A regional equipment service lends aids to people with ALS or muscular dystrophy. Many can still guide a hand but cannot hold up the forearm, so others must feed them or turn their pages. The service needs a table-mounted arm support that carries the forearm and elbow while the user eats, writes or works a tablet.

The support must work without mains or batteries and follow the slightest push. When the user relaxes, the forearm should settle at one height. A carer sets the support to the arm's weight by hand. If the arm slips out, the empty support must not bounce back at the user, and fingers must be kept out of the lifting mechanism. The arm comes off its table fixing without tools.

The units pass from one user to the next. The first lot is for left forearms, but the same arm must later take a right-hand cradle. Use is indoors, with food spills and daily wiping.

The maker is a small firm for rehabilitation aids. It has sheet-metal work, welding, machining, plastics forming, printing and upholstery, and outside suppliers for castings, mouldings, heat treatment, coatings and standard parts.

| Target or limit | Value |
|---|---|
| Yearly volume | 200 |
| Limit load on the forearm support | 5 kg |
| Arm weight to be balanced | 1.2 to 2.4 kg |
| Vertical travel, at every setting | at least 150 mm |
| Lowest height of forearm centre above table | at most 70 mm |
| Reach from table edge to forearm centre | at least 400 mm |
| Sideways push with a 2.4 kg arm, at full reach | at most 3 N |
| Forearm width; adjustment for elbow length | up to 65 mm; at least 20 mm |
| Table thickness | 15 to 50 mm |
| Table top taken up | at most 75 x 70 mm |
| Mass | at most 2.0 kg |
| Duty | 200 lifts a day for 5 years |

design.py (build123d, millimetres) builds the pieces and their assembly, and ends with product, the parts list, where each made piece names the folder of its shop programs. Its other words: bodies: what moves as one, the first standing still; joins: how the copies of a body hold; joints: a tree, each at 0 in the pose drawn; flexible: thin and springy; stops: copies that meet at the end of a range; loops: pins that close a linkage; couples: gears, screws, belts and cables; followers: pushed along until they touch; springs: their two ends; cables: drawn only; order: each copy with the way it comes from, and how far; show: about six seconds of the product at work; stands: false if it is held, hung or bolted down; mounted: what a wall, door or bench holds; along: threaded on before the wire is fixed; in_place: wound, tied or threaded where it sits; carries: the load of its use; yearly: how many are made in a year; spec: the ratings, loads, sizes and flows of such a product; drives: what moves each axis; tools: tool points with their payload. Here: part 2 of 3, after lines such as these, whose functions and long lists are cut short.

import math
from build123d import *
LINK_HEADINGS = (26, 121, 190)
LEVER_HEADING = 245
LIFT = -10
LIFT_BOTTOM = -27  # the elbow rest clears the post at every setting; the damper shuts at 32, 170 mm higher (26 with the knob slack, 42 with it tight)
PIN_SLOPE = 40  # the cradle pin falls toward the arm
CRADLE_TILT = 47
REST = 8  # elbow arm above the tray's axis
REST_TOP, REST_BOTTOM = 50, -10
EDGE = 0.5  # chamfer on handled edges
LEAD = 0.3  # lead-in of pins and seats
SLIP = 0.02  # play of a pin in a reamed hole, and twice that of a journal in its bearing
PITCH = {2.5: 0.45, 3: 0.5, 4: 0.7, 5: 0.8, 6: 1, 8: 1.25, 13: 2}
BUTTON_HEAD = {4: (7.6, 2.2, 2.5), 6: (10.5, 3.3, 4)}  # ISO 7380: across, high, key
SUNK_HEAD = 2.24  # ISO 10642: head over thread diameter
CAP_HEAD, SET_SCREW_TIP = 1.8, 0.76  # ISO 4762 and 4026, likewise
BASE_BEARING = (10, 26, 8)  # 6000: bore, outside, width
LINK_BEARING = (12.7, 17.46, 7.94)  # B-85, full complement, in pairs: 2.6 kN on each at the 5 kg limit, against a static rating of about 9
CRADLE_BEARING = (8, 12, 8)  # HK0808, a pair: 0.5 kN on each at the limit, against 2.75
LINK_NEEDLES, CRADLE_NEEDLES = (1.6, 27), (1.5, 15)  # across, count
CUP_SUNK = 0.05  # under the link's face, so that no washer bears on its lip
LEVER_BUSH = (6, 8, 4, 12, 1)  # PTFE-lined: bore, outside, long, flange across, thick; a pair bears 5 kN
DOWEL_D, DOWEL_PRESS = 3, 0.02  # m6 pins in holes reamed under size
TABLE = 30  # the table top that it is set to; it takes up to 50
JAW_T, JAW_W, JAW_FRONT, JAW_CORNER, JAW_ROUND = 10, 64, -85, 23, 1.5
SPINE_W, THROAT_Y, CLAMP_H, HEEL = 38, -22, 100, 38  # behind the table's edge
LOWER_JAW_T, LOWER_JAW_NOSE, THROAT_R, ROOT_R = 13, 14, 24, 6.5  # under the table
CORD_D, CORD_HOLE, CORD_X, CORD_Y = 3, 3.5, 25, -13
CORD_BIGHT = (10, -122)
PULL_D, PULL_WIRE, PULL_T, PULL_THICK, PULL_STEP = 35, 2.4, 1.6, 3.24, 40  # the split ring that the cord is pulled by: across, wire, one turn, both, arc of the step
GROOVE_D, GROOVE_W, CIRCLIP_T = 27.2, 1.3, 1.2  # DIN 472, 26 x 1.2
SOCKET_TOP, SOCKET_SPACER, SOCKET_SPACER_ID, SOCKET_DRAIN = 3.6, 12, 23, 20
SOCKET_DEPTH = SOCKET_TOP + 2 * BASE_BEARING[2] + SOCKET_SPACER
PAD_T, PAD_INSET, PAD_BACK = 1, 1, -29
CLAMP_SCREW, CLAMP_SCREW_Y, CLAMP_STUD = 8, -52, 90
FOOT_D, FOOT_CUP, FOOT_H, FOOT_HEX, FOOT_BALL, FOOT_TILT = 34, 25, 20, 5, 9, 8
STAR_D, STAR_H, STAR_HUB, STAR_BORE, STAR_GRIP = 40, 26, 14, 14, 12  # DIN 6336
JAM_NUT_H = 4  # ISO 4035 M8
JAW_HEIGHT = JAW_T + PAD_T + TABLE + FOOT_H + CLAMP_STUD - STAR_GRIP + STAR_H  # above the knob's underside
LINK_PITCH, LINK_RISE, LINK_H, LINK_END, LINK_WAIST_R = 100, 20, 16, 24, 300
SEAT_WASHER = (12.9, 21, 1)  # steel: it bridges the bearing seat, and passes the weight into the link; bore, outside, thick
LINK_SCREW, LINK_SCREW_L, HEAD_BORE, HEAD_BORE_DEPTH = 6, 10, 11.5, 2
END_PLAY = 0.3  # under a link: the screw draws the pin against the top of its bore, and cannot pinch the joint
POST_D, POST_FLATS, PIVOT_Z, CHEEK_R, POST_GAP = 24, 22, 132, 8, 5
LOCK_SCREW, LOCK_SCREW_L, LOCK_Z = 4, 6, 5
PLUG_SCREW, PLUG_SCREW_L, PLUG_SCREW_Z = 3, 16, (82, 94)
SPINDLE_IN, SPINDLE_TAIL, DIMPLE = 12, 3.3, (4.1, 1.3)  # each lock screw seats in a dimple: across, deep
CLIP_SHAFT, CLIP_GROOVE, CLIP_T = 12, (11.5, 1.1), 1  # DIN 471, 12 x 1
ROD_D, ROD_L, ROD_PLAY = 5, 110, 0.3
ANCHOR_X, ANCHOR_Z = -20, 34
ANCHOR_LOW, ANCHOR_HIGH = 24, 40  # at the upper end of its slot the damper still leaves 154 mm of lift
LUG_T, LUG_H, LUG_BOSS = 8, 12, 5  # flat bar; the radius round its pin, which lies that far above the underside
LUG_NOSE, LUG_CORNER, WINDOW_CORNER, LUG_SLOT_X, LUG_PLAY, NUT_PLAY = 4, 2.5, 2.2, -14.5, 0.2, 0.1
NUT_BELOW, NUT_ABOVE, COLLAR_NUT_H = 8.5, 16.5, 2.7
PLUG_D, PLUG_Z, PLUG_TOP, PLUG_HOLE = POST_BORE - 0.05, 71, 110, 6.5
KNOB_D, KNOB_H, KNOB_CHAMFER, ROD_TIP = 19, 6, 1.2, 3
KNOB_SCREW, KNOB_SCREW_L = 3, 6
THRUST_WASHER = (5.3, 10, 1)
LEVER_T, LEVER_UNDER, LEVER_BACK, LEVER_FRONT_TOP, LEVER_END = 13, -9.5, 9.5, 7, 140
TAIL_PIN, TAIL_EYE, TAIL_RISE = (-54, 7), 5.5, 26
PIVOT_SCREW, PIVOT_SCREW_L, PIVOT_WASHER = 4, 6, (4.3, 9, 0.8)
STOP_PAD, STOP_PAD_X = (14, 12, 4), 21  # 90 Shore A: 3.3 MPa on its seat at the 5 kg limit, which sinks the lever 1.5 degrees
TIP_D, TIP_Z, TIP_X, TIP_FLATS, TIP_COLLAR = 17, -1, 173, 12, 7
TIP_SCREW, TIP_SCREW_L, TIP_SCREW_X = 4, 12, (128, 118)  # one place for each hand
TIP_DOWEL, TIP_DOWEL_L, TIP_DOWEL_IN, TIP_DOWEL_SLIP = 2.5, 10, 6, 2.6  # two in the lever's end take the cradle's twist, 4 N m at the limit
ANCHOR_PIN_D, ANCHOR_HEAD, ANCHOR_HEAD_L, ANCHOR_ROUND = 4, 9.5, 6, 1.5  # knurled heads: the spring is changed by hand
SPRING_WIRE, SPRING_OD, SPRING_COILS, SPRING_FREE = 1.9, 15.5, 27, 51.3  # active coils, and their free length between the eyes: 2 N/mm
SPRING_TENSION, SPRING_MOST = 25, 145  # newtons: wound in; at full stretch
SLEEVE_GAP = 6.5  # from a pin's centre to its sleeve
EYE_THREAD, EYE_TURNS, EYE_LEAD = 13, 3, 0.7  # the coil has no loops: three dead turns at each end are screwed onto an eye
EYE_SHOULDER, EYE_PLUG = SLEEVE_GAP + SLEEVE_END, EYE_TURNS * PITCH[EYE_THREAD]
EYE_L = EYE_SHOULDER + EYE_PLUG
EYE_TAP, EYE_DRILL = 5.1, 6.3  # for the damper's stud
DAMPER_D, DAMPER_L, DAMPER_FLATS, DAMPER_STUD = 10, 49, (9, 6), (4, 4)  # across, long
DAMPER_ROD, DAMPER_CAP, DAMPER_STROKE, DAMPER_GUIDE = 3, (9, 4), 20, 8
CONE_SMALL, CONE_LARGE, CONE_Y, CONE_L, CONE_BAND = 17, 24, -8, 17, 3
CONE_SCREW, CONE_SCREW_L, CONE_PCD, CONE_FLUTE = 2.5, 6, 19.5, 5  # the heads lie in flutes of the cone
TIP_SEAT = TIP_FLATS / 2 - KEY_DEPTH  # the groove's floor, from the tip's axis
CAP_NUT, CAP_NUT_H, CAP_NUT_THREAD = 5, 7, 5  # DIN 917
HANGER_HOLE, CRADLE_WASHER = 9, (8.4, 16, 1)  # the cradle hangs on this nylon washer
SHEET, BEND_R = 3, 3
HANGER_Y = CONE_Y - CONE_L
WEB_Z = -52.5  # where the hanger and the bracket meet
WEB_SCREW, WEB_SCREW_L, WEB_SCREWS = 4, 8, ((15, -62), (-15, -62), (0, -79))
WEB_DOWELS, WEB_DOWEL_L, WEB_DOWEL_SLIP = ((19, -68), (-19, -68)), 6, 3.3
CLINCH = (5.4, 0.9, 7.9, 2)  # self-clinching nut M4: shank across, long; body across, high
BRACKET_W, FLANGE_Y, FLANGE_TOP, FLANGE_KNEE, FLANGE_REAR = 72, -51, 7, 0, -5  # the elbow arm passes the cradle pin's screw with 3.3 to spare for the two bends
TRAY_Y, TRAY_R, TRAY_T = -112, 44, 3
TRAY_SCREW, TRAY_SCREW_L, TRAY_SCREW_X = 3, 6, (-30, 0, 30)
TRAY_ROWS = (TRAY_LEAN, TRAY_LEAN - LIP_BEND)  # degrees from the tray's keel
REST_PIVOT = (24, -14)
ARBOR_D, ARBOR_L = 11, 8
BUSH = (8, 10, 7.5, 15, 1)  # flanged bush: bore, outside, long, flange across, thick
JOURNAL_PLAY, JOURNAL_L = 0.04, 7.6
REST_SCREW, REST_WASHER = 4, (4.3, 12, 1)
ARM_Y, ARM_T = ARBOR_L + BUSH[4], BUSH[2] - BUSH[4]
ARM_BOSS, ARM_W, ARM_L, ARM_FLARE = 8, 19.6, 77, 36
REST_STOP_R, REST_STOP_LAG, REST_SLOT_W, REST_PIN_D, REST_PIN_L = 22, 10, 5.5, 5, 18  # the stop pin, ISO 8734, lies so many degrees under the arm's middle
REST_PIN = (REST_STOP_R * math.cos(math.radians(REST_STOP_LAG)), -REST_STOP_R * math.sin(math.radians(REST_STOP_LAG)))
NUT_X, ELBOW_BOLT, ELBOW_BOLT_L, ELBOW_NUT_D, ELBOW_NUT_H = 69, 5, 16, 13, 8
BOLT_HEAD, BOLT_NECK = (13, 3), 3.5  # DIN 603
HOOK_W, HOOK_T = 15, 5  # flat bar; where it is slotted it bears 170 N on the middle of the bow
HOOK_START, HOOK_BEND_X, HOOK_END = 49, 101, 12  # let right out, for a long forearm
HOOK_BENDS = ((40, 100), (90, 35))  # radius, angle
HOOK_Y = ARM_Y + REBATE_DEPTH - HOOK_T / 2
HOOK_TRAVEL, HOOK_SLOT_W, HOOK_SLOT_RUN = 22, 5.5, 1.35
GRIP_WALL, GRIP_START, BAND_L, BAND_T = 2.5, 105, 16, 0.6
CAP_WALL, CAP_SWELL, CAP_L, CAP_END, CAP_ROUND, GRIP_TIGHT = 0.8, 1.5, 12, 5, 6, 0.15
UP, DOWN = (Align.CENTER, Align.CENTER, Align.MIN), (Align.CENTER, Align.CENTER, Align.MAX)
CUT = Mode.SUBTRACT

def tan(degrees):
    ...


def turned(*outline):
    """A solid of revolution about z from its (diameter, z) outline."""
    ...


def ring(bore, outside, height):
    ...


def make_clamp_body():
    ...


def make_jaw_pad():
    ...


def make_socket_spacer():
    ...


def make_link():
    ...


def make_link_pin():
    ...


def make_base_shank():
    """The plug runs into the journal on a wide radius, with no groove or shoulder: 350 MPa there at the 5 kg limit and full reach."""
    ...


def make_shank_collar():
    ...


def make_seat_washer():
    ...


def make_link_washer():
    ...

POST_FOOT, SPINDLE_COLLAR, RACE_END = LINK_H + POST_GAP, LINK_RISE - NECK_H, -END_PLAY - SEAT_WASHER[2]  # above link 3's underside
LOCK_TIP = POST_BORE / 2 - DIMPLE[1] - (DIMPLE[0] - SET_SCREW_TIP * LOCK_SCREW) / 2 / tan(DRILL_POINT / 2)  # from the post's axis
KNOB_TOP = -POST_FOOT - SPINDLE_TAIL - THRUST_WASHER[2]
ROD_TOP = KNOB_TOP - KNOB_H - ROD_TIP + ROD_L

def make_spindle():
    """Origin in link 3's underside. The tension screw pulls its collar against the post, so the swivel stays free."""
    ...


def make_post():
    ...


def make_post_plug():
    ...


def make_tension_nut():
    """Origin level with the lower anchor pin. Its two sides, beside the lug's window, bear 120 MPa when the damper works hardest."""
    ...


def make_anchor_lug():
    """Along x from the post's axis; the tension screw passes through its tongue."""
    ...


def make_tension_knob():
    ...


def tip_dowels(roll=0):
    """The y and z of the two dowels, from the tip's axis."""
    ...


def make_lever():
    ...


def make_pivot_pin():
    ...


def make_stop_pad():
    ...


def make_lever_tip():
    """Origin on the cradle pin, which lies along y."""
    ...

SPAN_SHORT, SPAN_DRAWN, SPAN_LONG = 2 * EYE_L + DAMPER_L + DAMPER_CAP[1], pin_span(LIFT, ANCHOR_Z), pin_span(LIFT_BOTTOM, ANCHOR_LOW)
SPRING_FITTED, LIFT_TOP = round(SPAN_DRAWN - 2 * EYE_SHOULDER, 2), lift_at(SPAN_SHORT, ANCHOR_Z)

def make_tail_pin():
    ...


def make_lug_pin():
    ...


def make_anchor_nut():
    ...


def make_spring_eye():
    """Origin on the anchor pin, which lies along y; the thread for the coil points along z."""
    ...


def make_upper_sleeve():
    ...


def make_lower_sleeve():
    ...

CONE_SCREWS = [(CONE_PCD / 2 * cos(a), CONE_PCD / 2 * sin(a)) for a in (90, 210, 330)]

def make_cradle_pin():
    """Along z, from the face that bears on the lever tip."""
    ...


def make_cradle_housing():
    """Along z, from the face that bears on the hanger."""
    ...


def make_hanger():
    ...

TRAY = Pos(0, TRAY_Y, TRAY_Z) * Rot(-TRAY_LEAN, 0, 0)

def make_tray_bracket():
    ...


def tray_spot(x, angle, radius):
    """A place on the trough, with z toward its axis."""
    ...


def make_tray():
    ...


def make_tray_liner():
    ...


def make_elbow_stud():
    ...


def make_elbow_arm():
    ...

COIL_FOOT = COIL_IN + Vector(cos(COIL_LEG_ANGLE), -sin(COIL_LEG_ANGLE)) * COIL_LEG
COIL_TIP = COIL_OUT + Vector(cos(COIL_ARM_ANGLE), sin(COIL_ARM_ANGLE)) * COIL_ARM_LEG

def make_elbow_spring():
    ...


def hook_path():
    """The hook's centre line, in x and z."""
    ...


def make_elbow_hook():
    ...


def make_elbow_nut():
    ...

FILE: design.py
# ---- Bought parts -----------------------------------------------------------------------------
def make_lift_spring():
    with BuildPart() as spring:
        add(ring(SPRING_OD - 2 * SPRING_WIRE, SPRING_OD, SPRING_FITTED))
        with Locations((0, 0, 0), (0, 0, SPRING_FITTED - EYE_PLUG)):
            Cylinder(EYE_THREAD / 2, EYE_PLUG, align=UP, mode=CUT)
    return spring.part


def make_damper():
    """Screwed into the lower eye by its stud; the coil and the sleeves round it keep the upper eye in line."""
    with BuildPart() as damper:
        Cylinder(DAMPER_D / 2, DAMPER_L, align=UP)
        Cylinder(DAMPER_STUD[0] / 2, DAMPER_STUD[1], align=DOWN)
        chamfer([damper.faces().sort_by(Axis.Z)[end].edge() for end in (0, -1)], LEAD)
        with Locations(*[(0, side * (DAMPER_FLATS[0] + DAMPER_D) / 2, DAMPER_L) for side in (-1, 1)]):
            Box(DAMPER_D, DAMPER_D, DAMPER_FLATS[1], align=DOWN, mode=CUT)
        with Locations((0, 0, DAMPER_L)):
            Hole((DAMPER_ROD + SLIP) / 2, DAMPER_STROKE + DAMPER_GUIDE + EDGE)
    return damper.part


def make_damper_rod():
    """Origin in the mouth of the damper; its own light spring has run it out."""
    with BuildPart() as rod:
        with Locations((0, 0, DAMPER_STROKE)):
            Cylinder(DAMPER_ROD / 2, DAMPER_STROKE + DAMPER_GUIDE, align=DOWN)
            Cylinder(DAMPER_CAP[0] / 2, DAMPER_CAP[1], align=UP)
        chamfer(rod.faces().sort_by(Axis.Z)[-1].edges(), EDGE)
    return rod.part


def padded(wall):
    """The section of the hook's bar with a cover of this thickness."""
    with BuildSketch() as section:
        RectangleRounded(HOOK_W + 2 * wall, HOOK_T + 2 * wall, wall + 0.4 * HOOK_T)
    return section.sketch


def on_hook(section, start, end=math.inf):
    """A section swept along the hook, between these distances from the pivot."""
    whole = hook_path()
    path = whole.trim(*[min(1, (run - HOOK_START) / whole.length) for run in (start, end)])
    with BuildPart() as cover:
        with BuildSketch(Plane(origin=path @ 0, x_dir=(0, 1, 0), z_dir=path % 0)):
            add(section)
        sweep(path=path)
    return cover.part


def make_hook_grip():
    with BuildSketch() as section:
        add(padded(GRIP_WALL))
        Rectangle(HOOK_W - 2 * GRIP_TIGHT, HOOK_T - 2 * GRIP_TIGHT, mode=CUT)
    return on_hook(section.sketch, GRIP_START)


def make_grip_band():
    """Shrunk over the grip's near end, and down onto the bar."""
    with BuildSketch() as bar:
        Rectangle(HOOK_W + 2 * GRIP_TIGHT, HOOK_T + 2 * GRIP_TIGHT)
    with BuildPart() as band:
        add(on_hook(padded(GRIP_WALL + BAND_T), HOOK_BEND_X, HOOK_BEND_X + BAND_L))
        chamfer(band.faces().sort_by(Axis.X)[0].edges(), GRIP_WALL - BAND_T)
        add(on_hook(padded(GRIP_WALL - GRIP_TIGHT), GRIP_START), mode=CUT)
        add(on_hook(bar.sketch, ARM_L), mode=CUT)
    return band.part


def make_grip_cap():
    with BuildPart() as cap:
        for z, wall in ((-CAP_L, CAP_WALL), (CAP_END, CAP_WALL + CAP_SWELL)):
            with BuildSketch(Plane.XY.offset(z)):
                add(padded(GRIP_WALL + wall))
        loft()
        fillet(cap.faces().sort_by(Axis.Z)[-1].edges(), CAP_ROUND)
        extrude(padded(GRIP_WALL - GRIP_TIGHT), amount=-CAP_L, mode=CUT)
    return cap.part


def make_bearing(bore, outside, width):
    """The inner ring with its raceway, and the outer ring with its shields and the track of its balls."""
    band, ball = 0.32 * (outside - bore), 0.3 * (outside - bore)
    with BuildPart() as outer:
        add(ring(outside - band, outside, width))
        with Locations((0, 0, 0.3)):
            add(ring(bore + band + 0.1, outside, width - 0.6))
        with Locations((0, 0, width / 2)):
            Torus((bore + outside) / 4, ball / 2)
    with BuildPart() as inner:
        add(ring(bore, bore + band, width))
        with Locations((0, 0, width / 2)):
            Torus((bore + outside) / 4, ball / 2 + 0.1, mode=CUT)
    return inner.part, outer.part


def make_needle_bearing(bore, outside, width, needle, count):
    middle, wall = (bore + needle) / 2, (outside - bore) / 2 - needle
    room = width - 2 * wall
    with BuildPart() as cup:
        Cylinder(outside / 2, width)
        fillet(cup.edges().filter_by(GeomType.CIRCLE), 0.8 * wall)
        Cylinder(outside / 2 - wall, room, mode=CUT)
        Hole(bore / 2 + 0.2 * needle)
    with BuildPart() as needles:
        Cylinder(middle + 0.25 * needle, room - 0.2)
        Cylinder(middle - 0.2 * needle, room, mode=CUT)
        with PolarLocations(middle, count):
            Cylinder(needle / 2 - 0.01, room - 0.8 * needle)
    return needles.part, cup.part


def hexagon_socket(key, top, depth):
    with BuildPart(mode=Mode.PRIVATE) as socket:
        with BuildSketch(Plane.XY.offset(top)):
            RegularPolygon(key / 2, 6, major_radius=False)
        extrude(amount=-depth)
    return socket.part


def make_button_screw(d, length):
    head, high, key = BUTTON_HEAD[d]
    with BuildPart() as screw:
        with BuildSketch(Plane.XZ):
            with BuildLine():
                rim = Polyline((0.62 * key, high), (0, high), (0, -length), (0.4 * d, -length), (d / 2, 0.1 * d - length), (d / 2, 0), (head / 2, 0), (head / 2, 0.15 * high))
                RadiusArc(rim @ 1, rim @ 0, -0.55 * head)
            make_face()
        revolve(axis=Axis.Z)
        add(hexagon_socket(key, high, 0.6 * high), mode=CUT)
    return screw.part


def make_cap_screw(d, length):
    head = CAP_HEAD * d
    with BuildPart() as screw:
        add(turned((0, d), (0.9 * head, d), (head, 0.9 * d), (head, 0), (d, 0), (d, 0.1 * d - length), (0.8 * d, -length), (0, -length)))
        add(hexagon_socket(0.8 * d, d, 0.55 * d), mode=CUT)
    return screw.part


def make_sunk_screw(d, length):
    head = SUNK_HEAD * d
    with BuildPart() as screw:
        add(turned((0, 0), (head, 0), (d, (d - head) / 2), (d, 0.1 * d - length), (0.8 * d, -length), (0, -length)))
        add(hexagon_socket(d / 2 + 0.5, 0, 0.4 * d), mode=CUT)
    return screw.part


def make_set_screw(d, length):
    with BuildPart() as screw:
        Cylinder(d / 2, length, align=DOWN)
        chamfer(screw.faces().sort_by(Axis.Z)[0].edges(), (1 - SET_SCREW_TIP) * d / 2)
        add(hexagon_socket(d / 2, 0, 0.39 * length), mode=CUT)
    return screw.part


def make_rod(d, length, align=DOWN):
    with BuildPart() as rod:
        Cylinder(d / 2, length, align=align)
        chamfer(rod.edges().filter_by(GeomType.CIRCLE), 0.1 * d)
    return rod.part


def make_nut(d, flats, high, crown=0, thread=None):
    """A hexagon nut; with a crown and a thread depth, a cap nut."""
    with BuildPart() as nut:
        add(hexagon_socket(flats, high, high))
        add(turned((0, 0), (flats, 0), (1.2 * flats, 0.08 * flats), (1.2 * flats, high - 0.08 * flats), (flats, high), (0, high)), mode=Mode.INTERSECT)
        if crown:
            with Locations((0, 0, high)):
                Cylinder(0.47 * flats, crown, align=UP)
            fillet(nut.faces().sort_by(Axis.Z)[-1].edges(), 0.75 * crown)
        Cylinder(d / 2, thread or high + crown, align=UP, mode=CUT)
    return nut.part


def make_clinch_nut():
    shank, depth, body, high = CLINCH
    return turned((WEB_SCREW, -depth), (shank, -depth), (shank, 0), (body, 0), (body, high), (WEB_SCREW, high))


def make_carriage_bolt():
    across, high = BOLT_HEAD
    dome = (across**2 / 4 + high**2) / (2 * high)
    with BuildPart() as bolt:
        with Locations((0, 0, high - dome)):
            Sphere(dome)
        split(bisect_by=Plane.XY, keep=Keep.TOP)
        Box(ELBOW_BOLT, ELBOW_BOLT, BOLT_NECK, align=DOWN)
        Cylinder(ELBOW_BOLT / 2 - 0.26, ELBOW_BOLT_L - 1, align=DOWN)
        with Locations((0, 0, -BOLT_NECK - PITCH[ELBOW_BOLT])):
            add(make_rod(ELBOW_BOLT, ELBOW_BOLT_L - BOLT_NECK - PITCH[ELBOW_BOLT]))
    return bolt.part


def make_bush():
    bore, outside, length, flange, thick = BUSH
    with BuildPart() as bush:
        with Locations((0, 0, thick - length)):
            Cylinder(outside / 2, length, align=UP)
        chamfer(bush.edges().filter_by(GeomType.CIRCLE).sort_by(Axis.Z)[0], 0.8, 0.8 * tan(30), reference=bush.faces().filter_by(GeomType.CYLINDER)[0])
        Cylinder(flange / 2, thick, align=UP)
        Hole(bore / 2)
        chamfer(bush.edges().filter_by(GeomType.CIRCLE).group_by(Axis.Z)[-1].sort_by(SortBy.RADIUS)[0], 0.3 * thick)
        fillet(bush.edges().filter_by(GeomType.CIRCLE).group_by(Axis.Z)[-1].sort_by(SortBy.RADIUS)[-1], 0.2 * thick)
    return bush.part


def make_lever_bush():
    """Rolled from strip, with its joint toward -y."""
    bore, outside, length, flange, wall = LEVER_BUSH
    with BuildPart() as bush:
        with Locations((0, 0, wall - length)):
            Cylinder(outside / 2, length, align=UP)
        chamfer(bush.edges().filter_by(GeomType.CIRCLE).sort_by(Axis.Z)[0], 0.6, 0.6 * tan(20), reference=bush.faces().filter_by(GeomType.CYLINDER)[0])
        Cylinder(flange / 2, wall, align=UP)
        Hole(bore / 2)
        fillet(bush.edges().filter_by(GeomType.CIRCLE).group_by(Axis.Z)[-1].sort_by(SortBy.RADIUS)[0], 0.9 * wall)
        with Locations((0, -flange / 2)):
            Box(0.16, flange, 3 * length, mode=CUT)
    return bush.part


def make_circlip():
    outer, lug, band, hole, gap = GROOVE_D / 2, 4.7, 2.8, 2, 5.3
    with BuildPart() as clip:
        with BuildSketch():
            Circle(outer)
            with Locations((0, -0.2 * band)):
                Circle(outer - 0.8 * band, mode=CUT)
            with Locations((0, -outer)):
                RectangleRounded(gap + 4 * hole, 2 * lug, 1)
            Circle(outer, mode=Mode.INTERSECT)
            Rectangle(gap, 2 * outer, align=(Align.CENTER, Align.MAX), mode=CUT)
            with Locations(*[(side * (gap / 2 + hole), 1.6 * hole - outer) for side in (-1, 1)]):
                Circle(hole / 2, mode=CUT)
        extrude(amount=CIRCLIP_T)
    return clip.part


def make_shaft_circlip():
    inner, lug, band, hole, gap = CLIP_GROOVE[0] / 2, 3.3, 1.8, 1.7, 3.3
    across = gap / 2 + hole
    with BuildPart() as clip:
        with BuildSketch():
            with Locations((0, 0.2 * band)):
                Circle(inner + 0.8 * band)
            with Locations((0, -0.6 * inner)):
                Rectangle(gap + 4 * hole, inner + lug, align=(Align.CENTER, Align.MAX))
            Circle(inner + lug, mode=Mode.INTERSECT)
            Circle(inner, mode=CUT)
            Rectangle(gap, 2 * (inner + lug), align=(Align.CENTER, Align.MAX), mode=CUT)
            with Locations(*[(side * across, -math.sqrt((inner + lug - hole) ** 2 - across**2)) for side in (-1, 1)]):
                Circle(hole / 2, mode=CUT)
        extrude(amount=CLIP_T)
    return clip.part


def make_foot_stud():
    """z = 0 is the face of the foot that presses on the table."""
    with BuildPart() as stud:
        with Locations((0, 0, -FOOT_H)):
            add(make_rod(CLAMP_SCREW, CLAMP_STUD + 1).moved(Pos(0, 0, 1)))
            add(hexagon_socket(13, FOOT_HEX, FOOT_HEX))
            Cylinder(0.3 * FOOT_BALL, FOOT_H - FOOT_BALL, align=UP)
        with Locations((0, 0, -FOOT_BALL)):
            Sphere(FOOT_BALL / 2)
    return stud.part


def make_foot_cup():
    base = FOOT_HEX + 1.5 - FOOT_H
    with BuildPart() as cup:
        with BuildSketch(Plane.XZ):
            with BuildLine():
                rim = Polyline((FOOT_CUP / 4, base), (0, base), (0, -PAD_T), (FOOT_D / 2, -PAD_T), (FOOT_D / 2, -2 * PAD_T), (FOOT_CUP / 2, -2 * PAD_T))
                RadiusArc(rim @ 1, rim @ 0, FOOT_CUP / 2)
            make_face()
        revolve(axis=Axis.Z)
        with Locations((0, 0, -FOOT_BALL)):
            Sphere(FOOT_BALL / 2 + 0.02, mode=CUT)
            Cylinder(0.38 * FOOT_BALL, FOOT_H, align=DOWN, mode=CUT)
    return cup.part


def make_foot_pad():
    with BuildPart() as pad:
        Cylinder(FOOT_D / 2, PAD_T, align=DOWN)
    return pad.part


def make_star_knob():
    with BuildPart() as knob:
        with BuildSketch(Plane.XY.offset(STAR_H / 2)) as star:
            Circle(STAR_D / 2)
            with PolarLocations(STAR_D * 0.56, 7):
                Circle(STAR_D * 0.15, mode=CUT)
            fillet(star.vertices(), STAR_D * 0.06)
        extrude(amount=STAR_H / 2)
        fillet(knob.faces().sort_by(Axis.Z)[-1].edges(), STAR_D * 0.04)
        Cylinder(STAR_HUB / 2, STAR_H / 2, align=UP)
        Cylinder(CLAMP_SCREW / 2, STAR_BORE, align=UP, mode=CUT)
    return knob.part


def make_cord_knot():
    with BuildPart() as knot:
        Torus(CORD_D, CORD_D / 2)
    return knot.part


def make_pull_ring():
    """Two flat turns; the wire steps from one to the other at +x."""
    mean, rise, section = (PULL_D - PULL_WIRE) / 2, PULL_THICK - PULL_T, (PULL_WIRE, PULL_T, 0.3 * PULL_T)
    with BuildPart() as pull:
        for turn, start in ((0, PULL_STEP / 2 + 2), (1, PULL_STEP / 2)):
            with BuildSketch(Plane.XZ.rotated((0, 0, start))):
                with Locations((mean, PULL_T / 2 + turn * rise)):
                    RectangleRounded(*section)
            revolve(axis=Axis.Z, revolution_arc=358 - PULL_STEP)
        for share in [n / 6 for n in range(7)]:
            with BuildSketch(Plane.XZ.rotated((0, 0, (share - 0.5) * PULL_STEP))):
                with Locations((mean, PULL_T / 2 + share**2 * (3 - 2 * share) * rise)):
                    RectangleRounded(*section)
        loft()
    return pull.part


# ---- Frames -----------------------------------------------------------------------------------
def at(frame, *point):
    return list((frame * Pos(*point)).position)


def way(frame, *direction):
    return list((frame * Pos(*direction)).position - frame.position)


FLIP, TO_X, TO_Y, FROM_Y = Rot(180, 0, 0), Rot(0, 90, 0), Rot(-90, 0, 0), Rot(90, 0, 0)  # z turned down, to +x, +y and -y
CLAMP = Pos(0, 0, JAW_HEIGHT)
FOOT = CLAMP * Pos(0, CLAMP_SCREW_Y, -JAW_T - PAD_T - TABLE)
STAR = FOOT * Pos(0, 0, STAR_GRIP - FOOT_H - CLAMP_STUD) * FLIP
LINKS = [CLAMP * Pos(0, 0, LINK_RISE - LINK_H) * Rot(0, 0, LINK_HEADINGS[0])]
for before, heading in zip(LINK_HEADINGS, LINK_HEADINGS[1:]):
    LINKS.append(LINKS[-1] * Pos(LINK_PITCH, 0, LINK_RISE) * Rot(0, 0, heading - before))
SEATS = [link * Pos(LINK_PITCH) for link in LINKS]
BEARINGS = [seat * Pos(0, 0, z) for seat in SEATS for z in (CUP_SUNK + LINK_BEARING[2] / 2, LINK_H - CUP_SUNK - LINK_BEARING[2] / 2)]
SOCKET = [CLAMP * Pos(0, 0, z) for z in (-SOCKET_DEPTH, -SOCKET_TOP - BASE_BEARING[2])]
POST = SEATS[2] * Pos(0, 0, POST_FOOT) * Rot(0, 0, LEVER_HEADING - LINK_HEADINGS[2])
ANCHOR = POST * Pos(0, 0, ANCHOR_Z)
PIVOT = POST * Pos(0, 0, PIVOT_Z)
LEVER = PIVOT * Rot(0, -LIFT, 0)
TIP = LEVER * Pos(TIP_X, 0, TIP_Z) * Rot(PIN_SLOPE, 0, 0)
CRADLE = TIP * Rot(0, -CRADLE_TILT, 0)
HOUSING = CRADLE * Pos(0, HANGER_Y) * Rot(0, 180, 0) * TO_Y
STUD = CRADLE * Location(Plane(origin=(REST_PIVOT[0], FLANGE_Y, REST_PIVOT[1]), x_dir=(-1, 0, 0), z_dir=(0, 1, 0)))
ARM = STUD * Rot(0, 0, REST)
HOOK = ARM * Pos(0, 0, HOOK_Y)
HOOK_TIP = HOOK * Pos(HOOK_BEND_X)
for bow, turn in HOOK_BENDS:
    HOOK_TIP = HOOK_TIP * Pos(0, 0, -bow) * Rot(0, turn, 0) * Pos(0, 0, bow)
HOOK_TIP = HOOK_TIP * Pos(HOOK_END) * TO_X * Rot(0, 0, 90)
TOP_PIN = LEVER * Pos(TAIL_PIN[0], 0, TAIL_PIN[1])
LOW_PIN = ANCHOR * Pos(ANCHOR_X)
SPAN = TOP_PIN.position - LOW_PIN.position
SPRING = Location(Plane(origin=LOW_PIN.position, x_dir=Vector(way(POST, 0, 1, 0)).cross(SPAN), z_dir=SPAN))
SPRING_ENDS = (SPRING, SPRING * Pos(0, 0, SPAN.length) * FLIP)
DAMPER = SPRING * Pos(0, 0, EYE_L)
HITCH = CLAMP * Pos(0, *CORD_BIGHT) * Pos(0, 0, -CORD_D)
SIDES = (TO_Y, FROM_Y)

if __name__ == "__main__":
    base_inner, base_outer = make_bearing(*BASE_BEARING)
    link_needles, link_cup = make_needle_bearing(*LINK_BEARING, *LINK_NEEDLES)
    cradle_needles, cradle_cup = make_needle_bearing(*CRADLE_BEARING, *CRADLE_NEEDLES)
    link, link_pin, link_washer, seat_washer = make_link(), make_link_pin(), make_link_washer(), make_seat_washer()
    knot, anchor_nut, clinch_nut, lever_bush, spring_eye = make_cord_knot(), make_anchor_nut(), make_clinch_nut(), make_lever_bush(), make_spring_eye()
    link_screw, short_screw = make_button_screw(LINK_SCREW, LINK_SCREW_L), make_button_screw(PIVOT_SCREW, PIVOT_SCREW_L)
    web_screw, cone_screw = make_button_screw(WEB_SCREW, WEB_SCREW_L), make_cap_screw(CONE_SCREW, CONE_SCREW_L)
    plug_screw, tray_screw = make_sunk_screw(PLUG_SCREW, PLUG_SCREW_L), make_sunk_screw(TRAY_SCREW, TRAY_SCREW_L)
    lock_screw, web_dowel, tip_dowel = make_set_screw(LOCK_SCREW, LOCK_SCREW_L), make_rod(DOWEL_D, WEB_DOWEL_L, UP), make_rod(TIP_DOWEL, TIP_DOWEL_L, UP)
    pivot_washer, large_washer = ring(*PIVOT_WASHER), ring(*REST_WASHER)
    cradle_seats = [HOUSING * Pos(0, 0, n * CRADLE_BEARING[2]) for n in (1.5, 0.5)]
    pin_end = HOUSING * FLIP * Pos(0, 0, SHEET + CRADLE_WASHER[2])
    assembly = Compound(children=[
        CLAMP * make_clamp_body(),  # Clamp body-1
        CLAMP * Pos(0, 0, -JAW_T - PAD_T) * make_jaw_pad(),  # Jaw pad-1
        *[place * base_outer for place in SOCKET],  # Base bearing outer
        *[place * base_inner for place in SOCKET],  # Base bearing inner
        SOCKET[0] * Pos(0, 0, BASE_BEARING[2]) * make_socket_spacer(),  # Socket spacer-1
        CLAMP * Pos(0, 0, -SOCKET_TOP) * Rot(0, 0, 180) * make_circlip(),  # Circlip-1
        *[CLAMP * Pos(x, CORD_Y, -JAW_T - CORD_D / 2) * knot for x in (-CORD_X, CORD_X)],  # Cord knot
        HITCH * TO_Y * knot,  # Cord knot-3
        HITCH * Pos(-PULL_THICK / 2, 0, (PULL_WIRE - PULL_D) / 2) * TO_X * make_pull_ring(),  # Pull ring-1
        FOOT * make_foot_stud(),  # Clamp screw-1
        FOOT * make_foot_cup(),  # Swivel foot-1
        FOOT * make_foot_pad(),  # Foot pad-1
        STAR * FLIP * make_nut(CLAMP_SCREW, 13, JAM_NUT_H),  # Jam nut-1
        STAR * make_star_knob(),  # Star knob-1
        CLAMP * make_base_shank(),  # Base shank-1
        CLAMP * Pos(0, 0, -SOCKET_TOP) * make_shank_collar(),  # Shank collar-1
        *[place * link for place in LINKS],  # Link
        *[place * Pos(0, 0, LINK_H - HEAD_BORE_DEPTH) * link_screw for place in LINKS],  # Link screw
        *[place * Pos(0, 0, -END_PLAY) * link_pin for place in SEATS[:2]],  # Link pin
        *[place * link_cup for place in BEARINGS],  # Needle bearing cup
        *[place * link_needles for place in BEARINGS],  # Needle bearing needles
        *[place * Pos(0, 0, LINK_H) * seat_washer for place in SEATS],  # Seat washer
        *[place * Pos(0, 0, LINK_H + SEAT_WASHER[2]) * link_washer for place in SEATS],  # Link washer
        POST * Pos(0, 0, -POST_FOOT) * make_spindle(),  # Spindle-1
        SEATS[2] * Pos(0, 0, RACE_END) * seat_washer,  # Seat washer-4
        SEATS[2] * Pos(0, 0, RACE_END - CLIP_GROOVE[1]) * make_shaft_circlip(),  # Spindle circlip-1
        POST * make_post(),  # Post-1
        *[POST * Pos(0, 0, LOCK_Z) * side * Pos(0, 0, LOCK_TIP + LOCK_SCREW_L) * lock_screw for side in SIDES],  # Lock screw
        POST * Pos(0, 0, PLUG_Z) * make_post_plug(),  # Post plug-1
        *[POST * Pos(POST_D / 2 - EDGE, 0, z) * TO_X * plug_screw for z in PLUG_SCREW_Z],  # Plug screw
        POST * Pos(0, 0, ROD_TOP) * make_rod(ROD_D, ROD_L),  # Tension screw-1
        POST * Pos(0, 0, SPINDLE_IN + 0.1) * make_nut(ROD_D, 8, COLLAR_NUT_H),  # Collar nut-1
        POST * Pos(0, 0, KNOB_TOP) * ring(*THRUST_WASHER),  # Thrust washer-1
        POST * Pos(0, 0, KNOB_TOP) * make_tension_knob(),  # Tension knob-1
        POST * Pos(ROD_D / 2 + KNOB_SCREW_L, 0, KNOB_TOP - KNOB_H / 2) * TO_X * make_set_screw(KNOB_SCREW, KNOB_SCREW_L),  # Knob screw-1
        ANCHOR * make_tension_nut(),  # Tension nut-1
        ANCHOR * make_anchor_lug(),  # Anchor lug-1
        LOW_PIN * TO_Y * Pos(0, 0, LUG_T / 2) * make_lug_pin(),  # Lug pin-1
        LOW_PIN * FROM_Y * Pos(0, 0, LUG_T / 2) * anchor_nut,  # Anchor nut-1
        PIVOT * TO_Y * make_pivot_pin(),  # Pivot pin-1
        *[PIVOT * side * Pos(0, 0, POST_FLATS / 2) * pivot_washer for side in SIDES],  # Pivot washer
        *[PIVOT * side * Pos(0, 0, POST_FLATS / 2 + PIVOT_WASHER[2]) * short_screw for side in SIDES],  # Pivot screw
        LEVER * make_lever(),  # Lever-1
        *[LEVER * side * Pos(0, 0, LEVER_T / 2) * Rot(0, 0, 90) * lever_bush for side in SIDES],  # Lever bush
        LEVER * Pos(STOP_PAD_X, 0, LEVER_UNDER) * FLIP * make_stop_pad(),  # Stop pad-1
        TOP_PIN * TO_Y * Pos(0, 0, LEVER_T / 2) * make_tail_pin(),  # Tail pin-1
        TOP_PIN * FROM_Y * Pos(0, 0, LEVER_T / 2) * anchor_nut,  # Anchor nut-2
        *[LEVER * Pos(LEVER_END - TIP_DOWEL_IN, y, TIP_Z + z) * TO_X * tip_dowel for y, z in tip_dowels()],  # Tip dowel
        TIP * make_lever_tip(),  # Lever tip-1
        LEVER * Pos(TIP_SCREW_X[0], 0, LEVER_UNDER) * FLIP * make_sunk_screw(TIP_SCREW, TIP_SCREW_L),  # Tip screw-1
        SPRING * Pos(0, 0, EYE_SHOULDER) * make_lift_spring(),  # Lift spring-1
        *[end * spring_eye for end in SPRING_ENDS],  # Spring eye
        DAMPER * make_damper(),  # Damper-1
        DAMPER * Pos(0, 0, DAMPER_L) * make_damper_rod(),  # Damper rod-1
        SPRING_ENDS[0] * Pos(0, 0, SLEEVE_GAP) * make_lower_sleeve(),  # Lower sleeve-1
        SPRING_ENDS[1] * Pos(0, 0, SLEEVE_GAP) * make_upper_sleeve(),  # Upper sleeve-1
        TIP * TO_Y * Pos(0, 0, -TIP_SEAT) * make_cradle_pin(),  # Cradle pin-1
        TIP * TO_Y * Pos(0, 0, TIP_FLATS / 2) * make_nut(CAP_NUT, 8, CAP_NUT_H - 2.5, 2.5, CAP_NUT_THREAD),  # Cap nut-1
        HOUSING * make_cradle_housing(),  # Cradle housing-1
        *[place * cradle_cup for place in cradle_seats],  # Cradle bearing cup
        *[place * cradle_needles for place in cradle_seats],  # Cradle bearing needles
        CRADLE * make_hanger(),  # Hanger-1

        *[HOUSING * Pos(x, y, CONE_BAND) * cone_screw for x, y in CONE_SCREWS],  # Housing screw
        pin_end * FLIP * ring(*CRADLE_WASHER),  # Cradle washer-1
        pin_end * large_washer,  # Pin washer-1
        pin_end * Pos(0, 0, REST_WASHER[2]) * short_screw,  # Pivot screw-3
        CRADLE * make_tray_bracket(),  # Tray bracket-1
        *[CRADLE * Pos(x, y, WEB_Z + SHEET) * clinch_nut for x, y in WEB_SCREWS],  # Clinch nut
        *[CRADLE * Pos(x, y, WEB_Z - SHEET) * FLIP * web_screw for x, y in WEB_SCREWS],  # Bracket screw
        *[CRADLE * Pos(x, y, WEB_Z - SHEET) * web_dowel for x, y in WEB_DOWELS],  # Bracket dowel
        CRADLE * TRAY * make_tray(),  # Tray-1
        *[CRADLE * TRAY * tray_spot(x, a, TRAY_R - TRAY_T) * tray_screw for x in TRAY_SCREW_X for a in TRAY_ROWS],  # Tray screw
        CRADLE * TRAY * make_tray_liner(),  # Tray liner-1
        STUD * make_elbow_stud(),  # Elbow stud-1
        STUD * Pos(0, 0, -SHEET) * FLIP * web_screw,  # Bracket screw-4
        STUD * Pos(0, 0, ARBOR_L + JOURNAL_L) * large_washer,  # Elbow washer-1
        STUD * Pos(0, 0, ARBOR_L + JOURNAL_L + REST_WASHER[2]) * web_screw,  # Bracket screw-5
        STUD * make_elbow_spring(),  # Elbow spring-1
        ARM * Pos(0, 0, ARM_Y) * make_elbow_arm(),  # Elbow arm-1
        ARM * Pos(0, 0, ARM_Y) * FLIP * make_bush(),  # Elbow bush-1
        ARM * Pos(*REST_PIN, ARM_Y + ARM_T) * make_rod(REST_PIN_D, REST_PIN_L),  # Stop pin-1
        HOOK * make_elbow_hook(),  # Elbow hook-1
        HOOK * make_hook_grip(),  # Hook grip-1
        HOOK * make_grip_band(),  # Grip band-1
        HOOK_TIP * make_grip_cap(),  # Grip cap-1
        HOOK * Pos(NUT_X, 0, -HOOK_T / 2) * FLIP * make_carriage_bolt(),  # Elbow bolt-1
        ARM * Pos(NUT_X, 0, ARM_Y + ARM_T) * make_elbow_nut(),  # Elbow nut-1
    ])


# ---- Product ----------------------------------------------------------------------------------
def copies(name, *numbers):
    return [f"{name}-{n}" for n in numbers or (1,)]


def made(folder, material, finish, **more):
    return {"folder": folder, "material": material, "finish": finish, **more}


def thread(d, male, start, end):
    return {"male": male, "d": d, "pitch": PITCH[d], "from": list(start), "to": list(end)}


def joint(name, kind, on, moves, frame, axis, **more):
    return {"name": name, "type": kind, "on": on, "moves": moves, "at": at(frame, 0, 0, 0), "axis": way(frame, *axis), **more}


def put(names, frame=CLAMP, side=(0, 0, 1), travel=30, **more):
    return {"put": [names] if isinstance(names, str) else names, "from": way(frame, *side), "travel": travel, **more}


def bearing(name, number):
    return [f"{name} bearing outer-{number}", f"{name} bearing inner-{number}"]


def cup(name, number):
    return [f"{name} bearing cup-{number}", f"{name} bearing needles-{number}"]


def cord_half(side):
    """Up through one shoulder of the jaw, over its edge and down."""
    steps = [((CORD_X, CORD_Y, -JAW_T - CORD_D), (0, 0, 1)), ((CORD_X, CORD_Y, -1), (0, 0, 1)), ((CORD_X + 4, CORD_Y + 4, CORD_D), (1, 1, 0)),
             ((CORD_X + 8, CORD_Y + 9, -CORD_D), (0, 0, -1)), ((CORD_X + 7, CORD_Y + 20, -CLAMP_H), (0, 0, -1))]
    return [["clamp", at(CLAMP, side * x, y, z), [-u, -side * v, -side * w]] for (x, y, z), (u, v, w) in steps]


def link_steps(n):
    return {"group": f"link {n}", "steps": [{"put": [f"Link-{n}"]}, put(cup("Needle", 2 * n - 1), side=BELOW), put(cup("Needle", 2 * n))]}


ALUMINIUM, BENDING_ALUMINIUM, STAINLESS = "aluminium 6061-T6", "aluminium 5052-H32", "stainless steel 303"
TOUGH_STEEL, RACE_STEEL = "alloy steel 42CrMo4", "case-hardening steel 16MnCr5"
BLACK, BRIGHT, DARK = "black anodised", "stainless steel", "blackened steel"
X, Y, Z, BACK, INWARD, BELOW = (1, 0, 0), (0, 1, 0), (0, 0, 1), (-1, 0, 0), (0, -1, 0), (0, 0, -1)
FOLD = 166  # link 3 against link 2, where the knob meets it
ELBOW_TURN = LINK_HEADINGS[2] - LINK_HEADINGS[1]
KNOB_DEGREES = -360 / PITCH[ROD_D]  # for each millimetre of the anchor
CLAMP_OPEN = (LOWER_JAW_T - CLAMP_H + JAW_T + PAD_T + TABLE + FOOT_H) * 360 / PITCH[CLAMP_SCREW]
CLAMP_SHUT = (JAW_HEIGHT - CLAMP_H - STAR_H - JAM_NUT_H) * 360 / PITCH[CLAMP_SCREW]
FOOT_NAME = "swivel levelling foot M8 x 90, steel cup 34 with rubber pad"
NEEDLE_BEARING, SMALL_NEEDLE_BEARING = "full-complement drawn cup needle bearing B-85, 12.7 x 17.46 x 7.94, greased", "drawn cup needle bearing HK0808, 8 x 12 x 8"
SPRING_NAME = f"close-wound extension spring stock, right-hand, music wire {SPRING_WIRE} (EN 10270-1 DH), {SPRING_OD} outside, initial tension {SPRING_TENSION} N, cut to {SPRING_COILS + 2 * EYE_TURNS} turns, {SPRING_FREE + 2 * EYE_PLUG} long"
DAMPER_NAME = f"miniature hydraulic damper {DAMPER_D} x {DAMPER_L}, stroke {DAMPER_STROKE}, 6 J a stroke, self-compensating, spring return, fixed end stop, stud M{DAMPER_STUD[0]}"
LARGE_WASHER = {"bought": "large washer ISO7093 M4, 12 x 1, stainless", "material": "stainless steel", "finish": BRIGHT, "grams": 0.8}
LEVER_UP = {"lift": LIFT_TOP - LIFT}  # where its spring holds it with no arm in the cradle

product = {
    "name": "Table-mounted arm support",
    "yearly": 200,
    "pieces": {
        "Clamp body": made("clamp_body", ALUMINIUM, BLACK, threads=[thread(CLAMP_SCREW, False, (0, CLAMP_SCREW_Y, -CLAMP_H), (0, CLAMP_SCREW_Y, LOWER_JAW_T - CLAMP_H))]),
        "Jaw pad": made("jaw_pad", "rubber NBR", "black rubber"),
        "Socket spacer": made("socket_spacer", ALUMINIUM, "aluminium"),
        "Base shank": made("base_shank", TOUGH_STEEL, "nickel"),
        "Shank collar": made("shank_collar", ALUMINIUM, BLACK),
        "Link": made("link", ALUMINIUM, BLACK),
        "Link pin": made("link_pin", RACE_STEEL, DARK),
        "Seat washer": made("seat_washer", "stainless steel 304", BRIGHT),
        "Link washer": made("link_washer", "acetal (POM)", "black plastic"),
        "Spindle": made("spindle", RACE_STEEL, "nickel"),
        "Post": made("post", ALUMINIUM, BLACK),
        "Post plug": made("post_plug", ALUMINIUM, BLACK),
        "Tension nut": made("tension_nut", TOUGH_STEEL, DARK, threads=[thread(ROD_D, False, (0, 0, LUG_H - LUG_BOSS + NUT_PLAY), (0, 0, NUT_ABOVE))]),  # greased
        "Anchor lug": made("anchor_lug", STAINLESS, BRIGHT),
        "Tension knob": made("tension_knob", ALUMINIUM, BLACK),
        "Lever": made("lever", ALUMINIUM, BLACK),
        "Pivot pin": made("pivot_pin", STAINLESS, BRIGHT),
        "Stop pad": made("stop_pad", "rubber NBR", "black rubber"),
        "Lever tip": made("lever_tip", ALUMINIUM, BLACK),
        "Tail pin": made("tail_pin", STAINLESS, BRIGHT, threads=[thread(ANCHOR_PIN_D, True, (0, 0, 1 - LEVER_T), (0, 0, EDGE - LEVER_T - ANCHOR_HEAD_L))]),
        "Lug pin": made("lug_pin", STAINLESS, BRIGHT, threads=[thread(ANCHOR_PIN_D, True, (0, 0, 1 - LUG_T), (0, 0, EDGE - LUG_T - ANCHOR_HEAD_L))]),
        "Anchor nut": made("anchor_nut", STAINLESS, BRIGHT, threads=[thread(ANCHOR_PIN_D, False, (0, 0, 0), (0, 0, ANCHOR_HEAD_L))]),
        "Spring eye": made("spring_eye", STAINLESS, BRIGHT,  # greased with PTFE paste where it rocks on its pin, also at each change of spring
                           threads=[thread(EYE_THREAD, True, (0, 0, EYE_SHOULDER), (0, 0, EYE_L)), thread(DAMPER_STUD[0], False, (0, 0, EYE_L), (0, 0, EYE_L - EYE_TAP))]),
        "Upper sleeve": made("upper_sleeve", ALUMINIUM, BLACK),
        "Lower sleeve": made("lower_sleeve", ALUMINIUM, BLACK),
        "Cradle pin": made("cradle_pin", RACE_STEEL, "nickel"),
        "Cradle housing": made("cradle_housing", ALUMINIUM, BLACK),
        "Hanger": made("hanger", BENDING_ALUMINIUM, BLACK),
        "Tray bracket": made("tray_bracket", BENDING_ALUMINIUM, BLACK),
        "Tray": made("tray", "ABS", "black plastic"),
        "Tray liner": made("tray_liner", "foam", "#303032 foam"),
        "Elbow stud": made("elbow_stud", STAINLESS, BRIGHT),
        "Elbow spring": made("elbow_spring", "stainless spring steel 301", BRIGHT),
        "Elbow arm": made("elbow_arm", ALUMINIUM, BLACK),
        "Elbow hook": made("elbow_hook", ALUMINIUM, BLACK),
        "Elbow nut": made("elbow_nut", STAINLESS, BRIGHT, threads=[thread(ELBOW_BOLT, False, (0, 0, 0), (0, 0, ELBOW_NUT_H))]),
        "Lift spring": {"bought": SPRING_NAME, "material": "spring steel", "finish": "zinc steel", "grams": 31.4,
                        "threads": [thread(EYE_THREAD, False, (0, 0, z), (0, 0, z + EYE_PLUG)) for z in (0, SPRING_FITTED - EYE_PLUG)]},
        "Damper": {"bought": DAMPER_NAME, "material": "steel", "finish": "nickel", "grams": 19, "threads": [thread(DAMPER_STUD[0], True, (0, 0, 0), (0, 0, -DAMPER_STUD[1]))]},
        "Damper rod": {"bought": DAMPER_NAME, "material": "hardened steel", "finish": "chrome", "grams": 3.5},
        "Base bearing outer": {"bought": "BEARING 6000"},
        "Base bearing inner": {"bought": "BEARING 6000"},
        "Needle bearing cup": {"bought": NEEDLE_BEARING, "material": "case-hardened sheet steel", "finish": "steel", "grams": 3.2},
        "Needle bearing needles": {"bought": NEEDLE_BEARING, "material": "bearing steel 100Cr6", "finish": "steel", "grams": 2.4},
        "Cradle bearing cup": {"bought": SMALL_NEEDLE_BEARING, "material": "case-hardened sheet steel", "finish": "steel", "grams": 1.49},
        "Cradle bearing needles": {"bought": SMALL_NEEDLE_BEARING, "material": "bearing steel 100Cr6 needles in a steel cage", "finish": "steel", "grams": 1.22},
        "Lever bush": {"bought": "flanged composite bush 6 x 8 x 4, flange 12", "material": "mild steel strip with sintered bronze and PTFE lining", "finish": "tin-plated steel", "grams": 1.13},
        "Circlip": {"bought": "bore circlip DIN 472 26 x 1.2, groove 27.2 x 1.3", "material": "spring steel", "finish": BRIGHT, "grams": 1.6, "flexible": True},
        "Spindle circlip": {"bought": "shaft circlip DIN 471 12 x 1, groove 11.5 x 1.1", "material": "spring steel", "finish": BRIGHT, "grams": 0.5, "flexible": True},
        "Cord knot": {"bought": "knot in the elastic cord, 3 mm", "material": "rubber", "finish": "black rubber", "grams": 0.2},  # tied in the cord itself, at its ends and round the ring
        "Pull ring": {"bought": "split key ring 35, inside 30.2, wire 2.4 x 1.6, 7.5 kg", "material": "spring steel, nickel plated", "finish": "nickel", "grams": 5.49},
        "Clamp screw": {"bought": FOOT_NAME, "material": "zinc steel", "finish": "zinc steel", "grams": 38,
                        "threads": [thread(CLAMP_SCREW, True, (0, 0, -FOOT_H), (0, 0, -FOOT_H - CLAMP_STUD))]},
        "Swivel foot": {"bought": FOOT_NAME, "material": "zinc steel", "finish": "zinc steel", "grams": 22},
        "Foot pad": {"bought": FOOT_NAME, "material": "rubber", "finish": "black rubber", "grams": 1},
        "Jam nut": {"bought": "ISO4035 M8"},
        "Star knob": {"bought": "star knob 40, M8 threaded bush, DIN 6336", "material": "pa6, glass-filled", "finish": "black plastic", "grams": 20.5,
                      "threads": [thread(CLAMP_SCREW, False, (0, 0, 0), (0, 0, STAR_BORE))]},
        # Screws go in with threadlocker; the tray screws, which pass through ABS, the cap nut and the anchor pins have a nylon patch.
        "Link screw": {"bought": f"ISO7380 M{LINK_SCREW}x{LINK_SCREW_L}", "finish": BRIGHT},
        "Lock screw": {"bought": f"ISO4026 M{LOCK_SCREW}x{LOCK_SCREW_L}", "finish": DARK},
        "Knob screw": {"bought": f"ISO4026 M{KNOB_SCREW}x{KNOB_SCREW_L}", "finish": DARK},
        "Plug screw": {"bought": f"ISO10642 M{PLUG_SCREW}x{PLUG_SCREW_L}", "finish": DARK},
        "Tip screw": {"bought": f"ISO10642 M{TIP_SCREW}x{TIP_SCREW_L}", "finish": DARK},
        "Tray screw": {"bought": f"ISO10642 M{TRAY_SCREW}x{TRAY_SCREW_L}", "finish": BRIGHT},
        "Pivot screw": {"bought": f"ISO7380 M{PIVOT_SCREW}x{PIVOT_SCREW_L}", "finish": DARK},
        "Bracket screw": {"bought": f"ISO7380 M{WEB_SCREW}x{WEB_SCREW_L}", "finish": DARK},
        "Housing screw": {"bought": f"ISO4762 M{CONE_SCREW}x{CONE_SCREW_L}", "finish": DARK},
        "Stop pin": {"bought": f"hardened dowel pin {REST_PIN_D} m6 x {REST_PIN_L}, steel, ISO 8734", "material": "hardened steel", "finish": DARK, "grams": 2.7},
        "Bracket dowel": {"bought": f"ISO2338 {DOWEL_D}x{WEB_DOWEL_L}"},
        "Tip dowel": {"bought": f"ISO2338 {TIP_DOWEL}x{TIP_DOWEL_L}"},
        "Clinch nut": {"bought": f"CLINCH M{WEB_SCREW}"},
        "Tension screw": {"bought": f"ROD M{ROD_D}x{ROD_L}", "finish": BRIGHT},
        "Collar nut": {"bought": f"ISO4035 M{ROD_D}"},
        "Thrust washer": {"bought": f"NYLON M{ROD_D}"},
        "Pivot washer": {"bought": f"ISO7089 M{PIVOT_SCREW}", "finish": BRIGHT},
        "Cradle washer": {"bought": "plastic washer M8, 8.4 x 16 x 1, thin, nylon", "material": "pa66", "finish": "white nylon", "grams": 0.166},
        "Pin washer": LARGE_WASHER,
        "Cap nut": {"bought": "low cap nut DIN 917 M5", "material": "steel", "finish": DARK, "grams": 2, "threads": [thread(CAP_NUT, False, (0, 0, 0), (0, 0, CAP_NUT_THREAD))]},
        "Elbow washer": LARGE_WASHER,
        "Elbow bush": {"bought": "flanged plain bush 8 x 10 x 7.5, flange 15, plastic", "material": "filled pa6 with solid lubricant", "finish": "dark grey plastic", "grams": 0.45},
        "Elbow bolt": {"bought": "carriage bolt M5 x 16, DIN 603, class 4.6, black", "material": "steel", "finish": DARK, "grams": 3.9,
                       "threads": [thread(ELBOW_BOLT, True, (0, 0, -ELBOW_BOLT_L), (0, 0, -BOLT_NECK - PITCH[ELBOW_BOLT]))]},
        "Hook grip": {"bought": "foam rubber sleeve for flat bar 15 x 5, wall 2.5, 133 long", "material": "foam", "finish": "black rubber", "grams": 4.5},
        "Grip band": {"bought": "heat-shrink sleeve 19, 16 long", "material": "rubber", "finish": "black plastic", "grams": 0.6},
        "Grip cap": {"bought": "rubber end cap for an oval of 20 x 10", "material": "rubber", "finish": "black rubber", "grams": 2.5},
    },
    "bodies": {
        "clamp": ["Clamp body-1"],
        "clamp screw": ["Clamp screw-1", "Jam nut-1", "Star knob-1"],
        "foot": ["Swivel foot-1", "Foot pad-1"],
        "link 1": ["Link-1", "Base shank-1", "Shank collar-1", "Link screw-1", "Seat washer-1", "Link washer-1", *copies("Needle bearing cup", 1, 2),
                   *copies("Base bearing inner", 1, 2)],  # these rings turn with the shank, but stay in the clamp when it is lifted out
        "link 2": ["Link-2", "Link pin-1", "Link screw-2", "Seat washer-2", "Link washer-2", *copies("Needle bearing needles", 1, 2), *copies("Needle bearing cup", 3, 4)],
        "link 3": ["Link-3", "Link pin-2", "Link screw-3", "Seat washer-3", "Link washer-3", *copies("Needle bearing needles", 3, 4), *copies("Needle bearing cup", 5, 6)],
        "post": ["Post-1", "Spindle-1", "Seat washer-4", "Spindle circlip-1", "Post plug-1", "Pivot pin-1", *copies("Needle bearing needles", 5, 6), *copies("Lock screw", 1, 2),
                 *copies("Plug screw", 1, 2), *copies("Pivot screw", 1, 2), *copies("Pivot washer", 1, 2)],
        "tension screw": ["Tension screw-1", "Collar nut-1", "Thrust washer-1", "Tension knob-1", "Knob screw-1"],
        "anchor": ["Tension nut-1", "Anchor lug-1", "Lug pin-1", "Anchor nut-1"],
        "lever": ["Lever-1", "Lever tip-1", "Tip screw-1", "Tail pin-1", "Anchor nut-2", "Cradle pin-1", "Cap nut-1", "Pin washer-1", "Pivot screw-3", "Stop pad-1",
                  *copies("Tip dowel", 1, 2), *copies("Lever bush", 1, 2), *copies("Cradle bearing needles", 1, 2)],
        "upper sleeve": ["Upper sleeve-1", "Spring eye-2", "Lift spring-1"],  # the coil stretches between the two eyes, and belongs to neither sleeve
        "lower sleeve": ["Lower sleeve-1", "Spring eye-1", "Damper-1"],
        "damper rod": ["Damper rod-1"],
        "cradle": ["Hanger-1", "Cradle housing-1", "Cradle washer-1", "Tray bracket-1", "Tray-1", "Tray liner-1", "Elbow stud-1", "Elbow washer-1", "Elbow spring-1",
                   *copies("Cradle bearing cup", 1, 2), *copies("Housing screw", 1, 2, 3), *copies("Clinch nut", 1, 2, 3), *copies("Bracket screw", 1, 2, 3, 4, 5),
                   *copies("Bracket dowel", 1, 2), *copies("Tray screw", *range(1, 7))],
        "elbow arm": ["Elbow arm-1", "Elbow bush-1", "Stop pin-1"],
        "elbow bolt": ["Elbow bolt-1"],
        "elbow nut": ["Elbow nut-1"],
        "elbow hook": ["Elbow hook-1", "Hook grip-1", "Grip band-1", "Grip cap-1"],
    },
    "joins": [
        ["Jaw pad-1", "Clamp body-1", "glue"],
        ["Cord knot-3", "Pull ring-1", "tie"],
        *[[f"Base bearing outer-{n}", "Clamp body-1", "press"] for n in (1, 2)],
        *[[f"Needle bearing cup-{n}", f"Link-{(n + 1) // 2}", "press"] for n in range(1, 7)],
        *[[f"Lever bush-{n}", "Lever-1", "press"] for n in (1, 2)],
        *[[f"Tip dowel-{n}", "Lever-1", "press"] for n in (1, 2)],
        *[[f"Cradle bearing cup-{n}", "Cradle housing-1", "press"] for n in (1, 2)],
        ["Stop pad-1", "Lever-1", "glue"],
        *[[f"Clinch nut-{n}", "Tray bracket-1", "press"] for n in (1, 2, 3)],
        *[[f"Bracket dowel-{n}", "Tray bracket-1", "press"] for n in (1, 2)],
        ["Spring eye-1", "Lower sleeve-1", "glue"],
        ["Spring eye-2", "Upper sleeve-1", "glue"],
        ["Shank collar-1", "Base shank-1", "glue"],  # retaining compound
        ["Collar nut-1", "Tension screw-1", "glue"],  # threadlocker
        ["Stop pin-1", "Elbow arm-1", "press"],
        ["Elbow bush-1", "Elbow arm-1", "press"],
        ["Tray liner-1", "Tray-1", "glue"],
        ["Hook grip-1", "Elbow hook-1", "press"],  # stretched over the bar
        ["Grip band-1", "Hook grip-1", "press"],  # shrunk on with heat
        ["Grip cap-1", "Hook grip-1", "press"],
    ],
    "joints": [
        joint("clamp screw", "screw", "clamp", "clamp screw", FOOT, Z, pitch=PITCH[CLAMP_SCREW], range=[CLAMP_OPEN, CLAMP_SHUT]),
        joint("foot", "ball", "clamp screw", "foot", FOOT * Pos(0, 0, -FOOT_BALL), Z, range=[-FOOT_TILT, FOOT_TILT], holds_by="load"),  # the table's underside sets it
        joint("base", "hinge", "clamp", "link 1", CLAMP, Z),  # only its weight keeps the shank in its bearings, and it lifts out for transport
        joint("link 2", "hinge", "link 1", "link 2", SEATS[0], Z),
        joint("link 3", "hinge", "link 2", "link 3", SEATS[1], Z, range=[-FOLD - ELBOW_TURN, FOLD - ELBOW_TURN]),
        joint("post", "hinge", "link 3", "post", SEATS[2], Z, after=LEVER_UP),  # a lowered cradle cannot pass over the links
        # The lever floats where the spring balances the user's arm; with the cradle empty it rises until the damper is shut
        joint("lift", "hinge", "post", "lever", PIVOT, INWARD, range=[LIFT_BOTTOM - LIFT, LIFT_TOP - LIFT], holds_by="posed"),
        joint("cradle", "hinge", "lever", "cradle", TIP, INWARD, holds_by="load"),
        joint("elbow rest", "hinge", "cradle", "elbow arm", STUD, Z, range=[REST_BOTTOM - REST, REST_TOP - REST]),
        joint("elbow bolt", "slide", "elbow arm", "elbow bolt", HOOK * Pos(NUT_X), BELOW, range=[0, PITCH[ELBOW_BOLT] / 2], after={"elbow nut": 180}),
        joint("elbow nut", "screw", "elbow bolt", "elbow nut", ARM * Pos(NUT_X, 0, ARM_Y + ARM_T), Z, pitch=PITCH[ELBOW_BOLT], range=[0, 360 * (ELBOW_NUT_H + 1) / PITCH[ELBOW_BOLT]], comes_out=True),
        joint("elbow length", "slide", "elbow arm", "elbow hook", HOOK * Pos(NUT_X), X, range=[-HOOK_TRAVEL, 0], after={"elbow nut": 180}, holds_by=["Elbow hook-1", "Elbow arm-1"]),
        joint("tension", "hinge", "post", "tension screw", POST, Z, range=[(ANCHOR_HIGH - ANCHOR_Z) * KNOB_DEGREES, (ANCHOR_LOW - ANCHOR_Z) * KNOB_DEGREES]),
        joint("anchor", "slide", "post", "anchor", ANCHOR, Z, range=[ANCHOR_LOW - ANCHOR_Z, ANCHOR_HIGH - ANCHOR_Z]),
        joint("spring swing", "hinge", "lever", "upper sleeve", TOP_PIN, Y),
        joint("spring stroke", "slide", "upper sleeve", "lower sleeve", SPRING, BELOW, range=[SPAN_SHORT - SPAN_DRAWN, SPAN_LONG - SPAN_DRAWN]),
        joint("damper", "slide", "lower sleeve", "damper rod", DAMPER * Pos(0, 0, DAMPER_L), Z, range=[-DAMPER_STROKE, 0]),
    ],
    "followers": [{"joint": "damper", "between": ["Damper rod-1", "Spring eye-2"], "toward": 1}],
    "loops": [{"between": ["lower sleeve", "anchor"], "at": at(LOW_PIN, 0, 0, 0), "axis": way(POST, *Y)}],
    "couples": [{"follows": "anchor", "drive": "tension", "ratio": 1 / KNOB_DEGREES, "between": ["Tension nut-1", "Tension screw-1"]}],
    "stops": [
        {"joint": "clamp screw", "at": CLAMP_OPEN, "between": ["Clamp screw-1", "Clamp body-1"]},
        {"joint": "clamp screw", "at": CLAMP_SHUT, "between": ["Jam nut-1", "Clamp body-1"]},
        {"joint": "lift", "at": LIFT_BOTTOM - LIFT, "between": ["Stop pad-1", "Post-1"]},
        {"joint": "lift", "at": LIFT_TOP - LIFT, "between": ["Spring eye-2", "Damper rod-1"]},
        *[{"joint": "link 3", "at": end - ELBOW_TURN, "between": ["Tension knob-1", "Link-2"]} for end in (-FOLD, FOLD)],
        *[{"joint": "elbow rest", "at": end - REST, "between": ["Stop pin-1", "Tray bracket-1"]} for end in (REST_BOTTOM, REST_TOP)],
        {"joint": "elbow length", "at": -HOOK_TRAVEL, "between": ["Elbow hook-1", "Elbow bolt-1"]},
        {"joint": "elbow length", "at": 0, "between": ["Elbow hook-1", "Elbow arm-1"]},
        *[{"joint": "anchor", "at": end - ANCHOR_Z, "between": ["Anchor lug-1", "Post-1"]} for end in (ANCHOR_LOW, ANCHOR_HIGH)],
    ],
    "springs": [
        {"copy": "Lift spring-1", "from": ["upper sleeve", at(SPRING_ENDS[1], 0, 0, EYE_L)], "to": ["lower sleeve", at(SPRING_ENDS[0], 0, 0, EYE_L)]},
        {"copy": "Elbow spring-1", "from": ["cradle", at(STUD, *COIL_FOOT)], "to": ["elbow arm", at(STUD, *COIL_TIP)]},
    ],
    # No supply rails, motors or sensors: the user moves every axis.
    # The one cable is the elastic stowing strap; it hangs below the clamp, and is stretched over the lever when the arm is folded
    "cables": [{"d": CORD_D, "finish": "black rubber", "through": cord_half(-1) + [["clamp", at(CLAMP, 0, *CORD_BIGHT), X]] + cord_half(1)[::-1]}],
    "order": [
        {"put": ["Clamp body-1"]},
        {"put": ["Jaw pad-1"], "path": [[0, 0, -5], [0, -70, 0]]},
        put(bearing("Base", 1), travel=40), put("Socket spacer-1"), put(bearing("Base", 2)), put("Circlip-1"),
        put(copies("Cord knot", 1, 2), side=BELOW, travel=10), put("Pull ring-1", side=BELOW, travel=10), {"put": ["Cord knot-3"], "in_place": "tied"},
        put(["Clamp screw-1", "Swivel foot-1", "Foot pad-1"], travel=170), put("Jam nut-1", side=BELOW), put("Star knob-1", side=BELOW),
        link_steps(1), link_steps(2), link_steps(3),
        {"group": "post", "steps": [
            {"put": ["Post-1"]}, put("Tension nut-1", side=BELOW, travel=65), put("Anchor lug-1", POST, BACK),
            put("Post plug-1", travel=75), put(copies("Plug screw", 1, 2), POST, X),
            {"group": "screw", "steps": [{"put": ["Tension screw-1"]}, put("Collar nut-1", travel=70)]}, put("@screw", side=BELOW, travel=85)]},
        {"group": "lever", "steps": [
            {"put": ["Lever-1"]}, put("Lever bush-1", LEVER, Y), put("Lever bush-2", LEVER, INWARD), put("Stop pad-1", LEVER, BELOW),
            put(copies("Tip dowel", 1, 2), LEVER, X), put("Lever tip-1", LEVER, X), put("Tip screw-1", LEVER, BELOW)]},
        {"group": "spring", "steps": [
            {"put": ["Spring eye-1"]}, put(["Damper-1", "Damper rod-1"], SPRING), put("Lift spring-1", SPRING, Z, 85), put("Spring eye-2", SPRING),
            put("Lower sleeve-1", SPRING, BELOW, 80), put("Upper sleeve-1", SPRING, Z, 80)]},
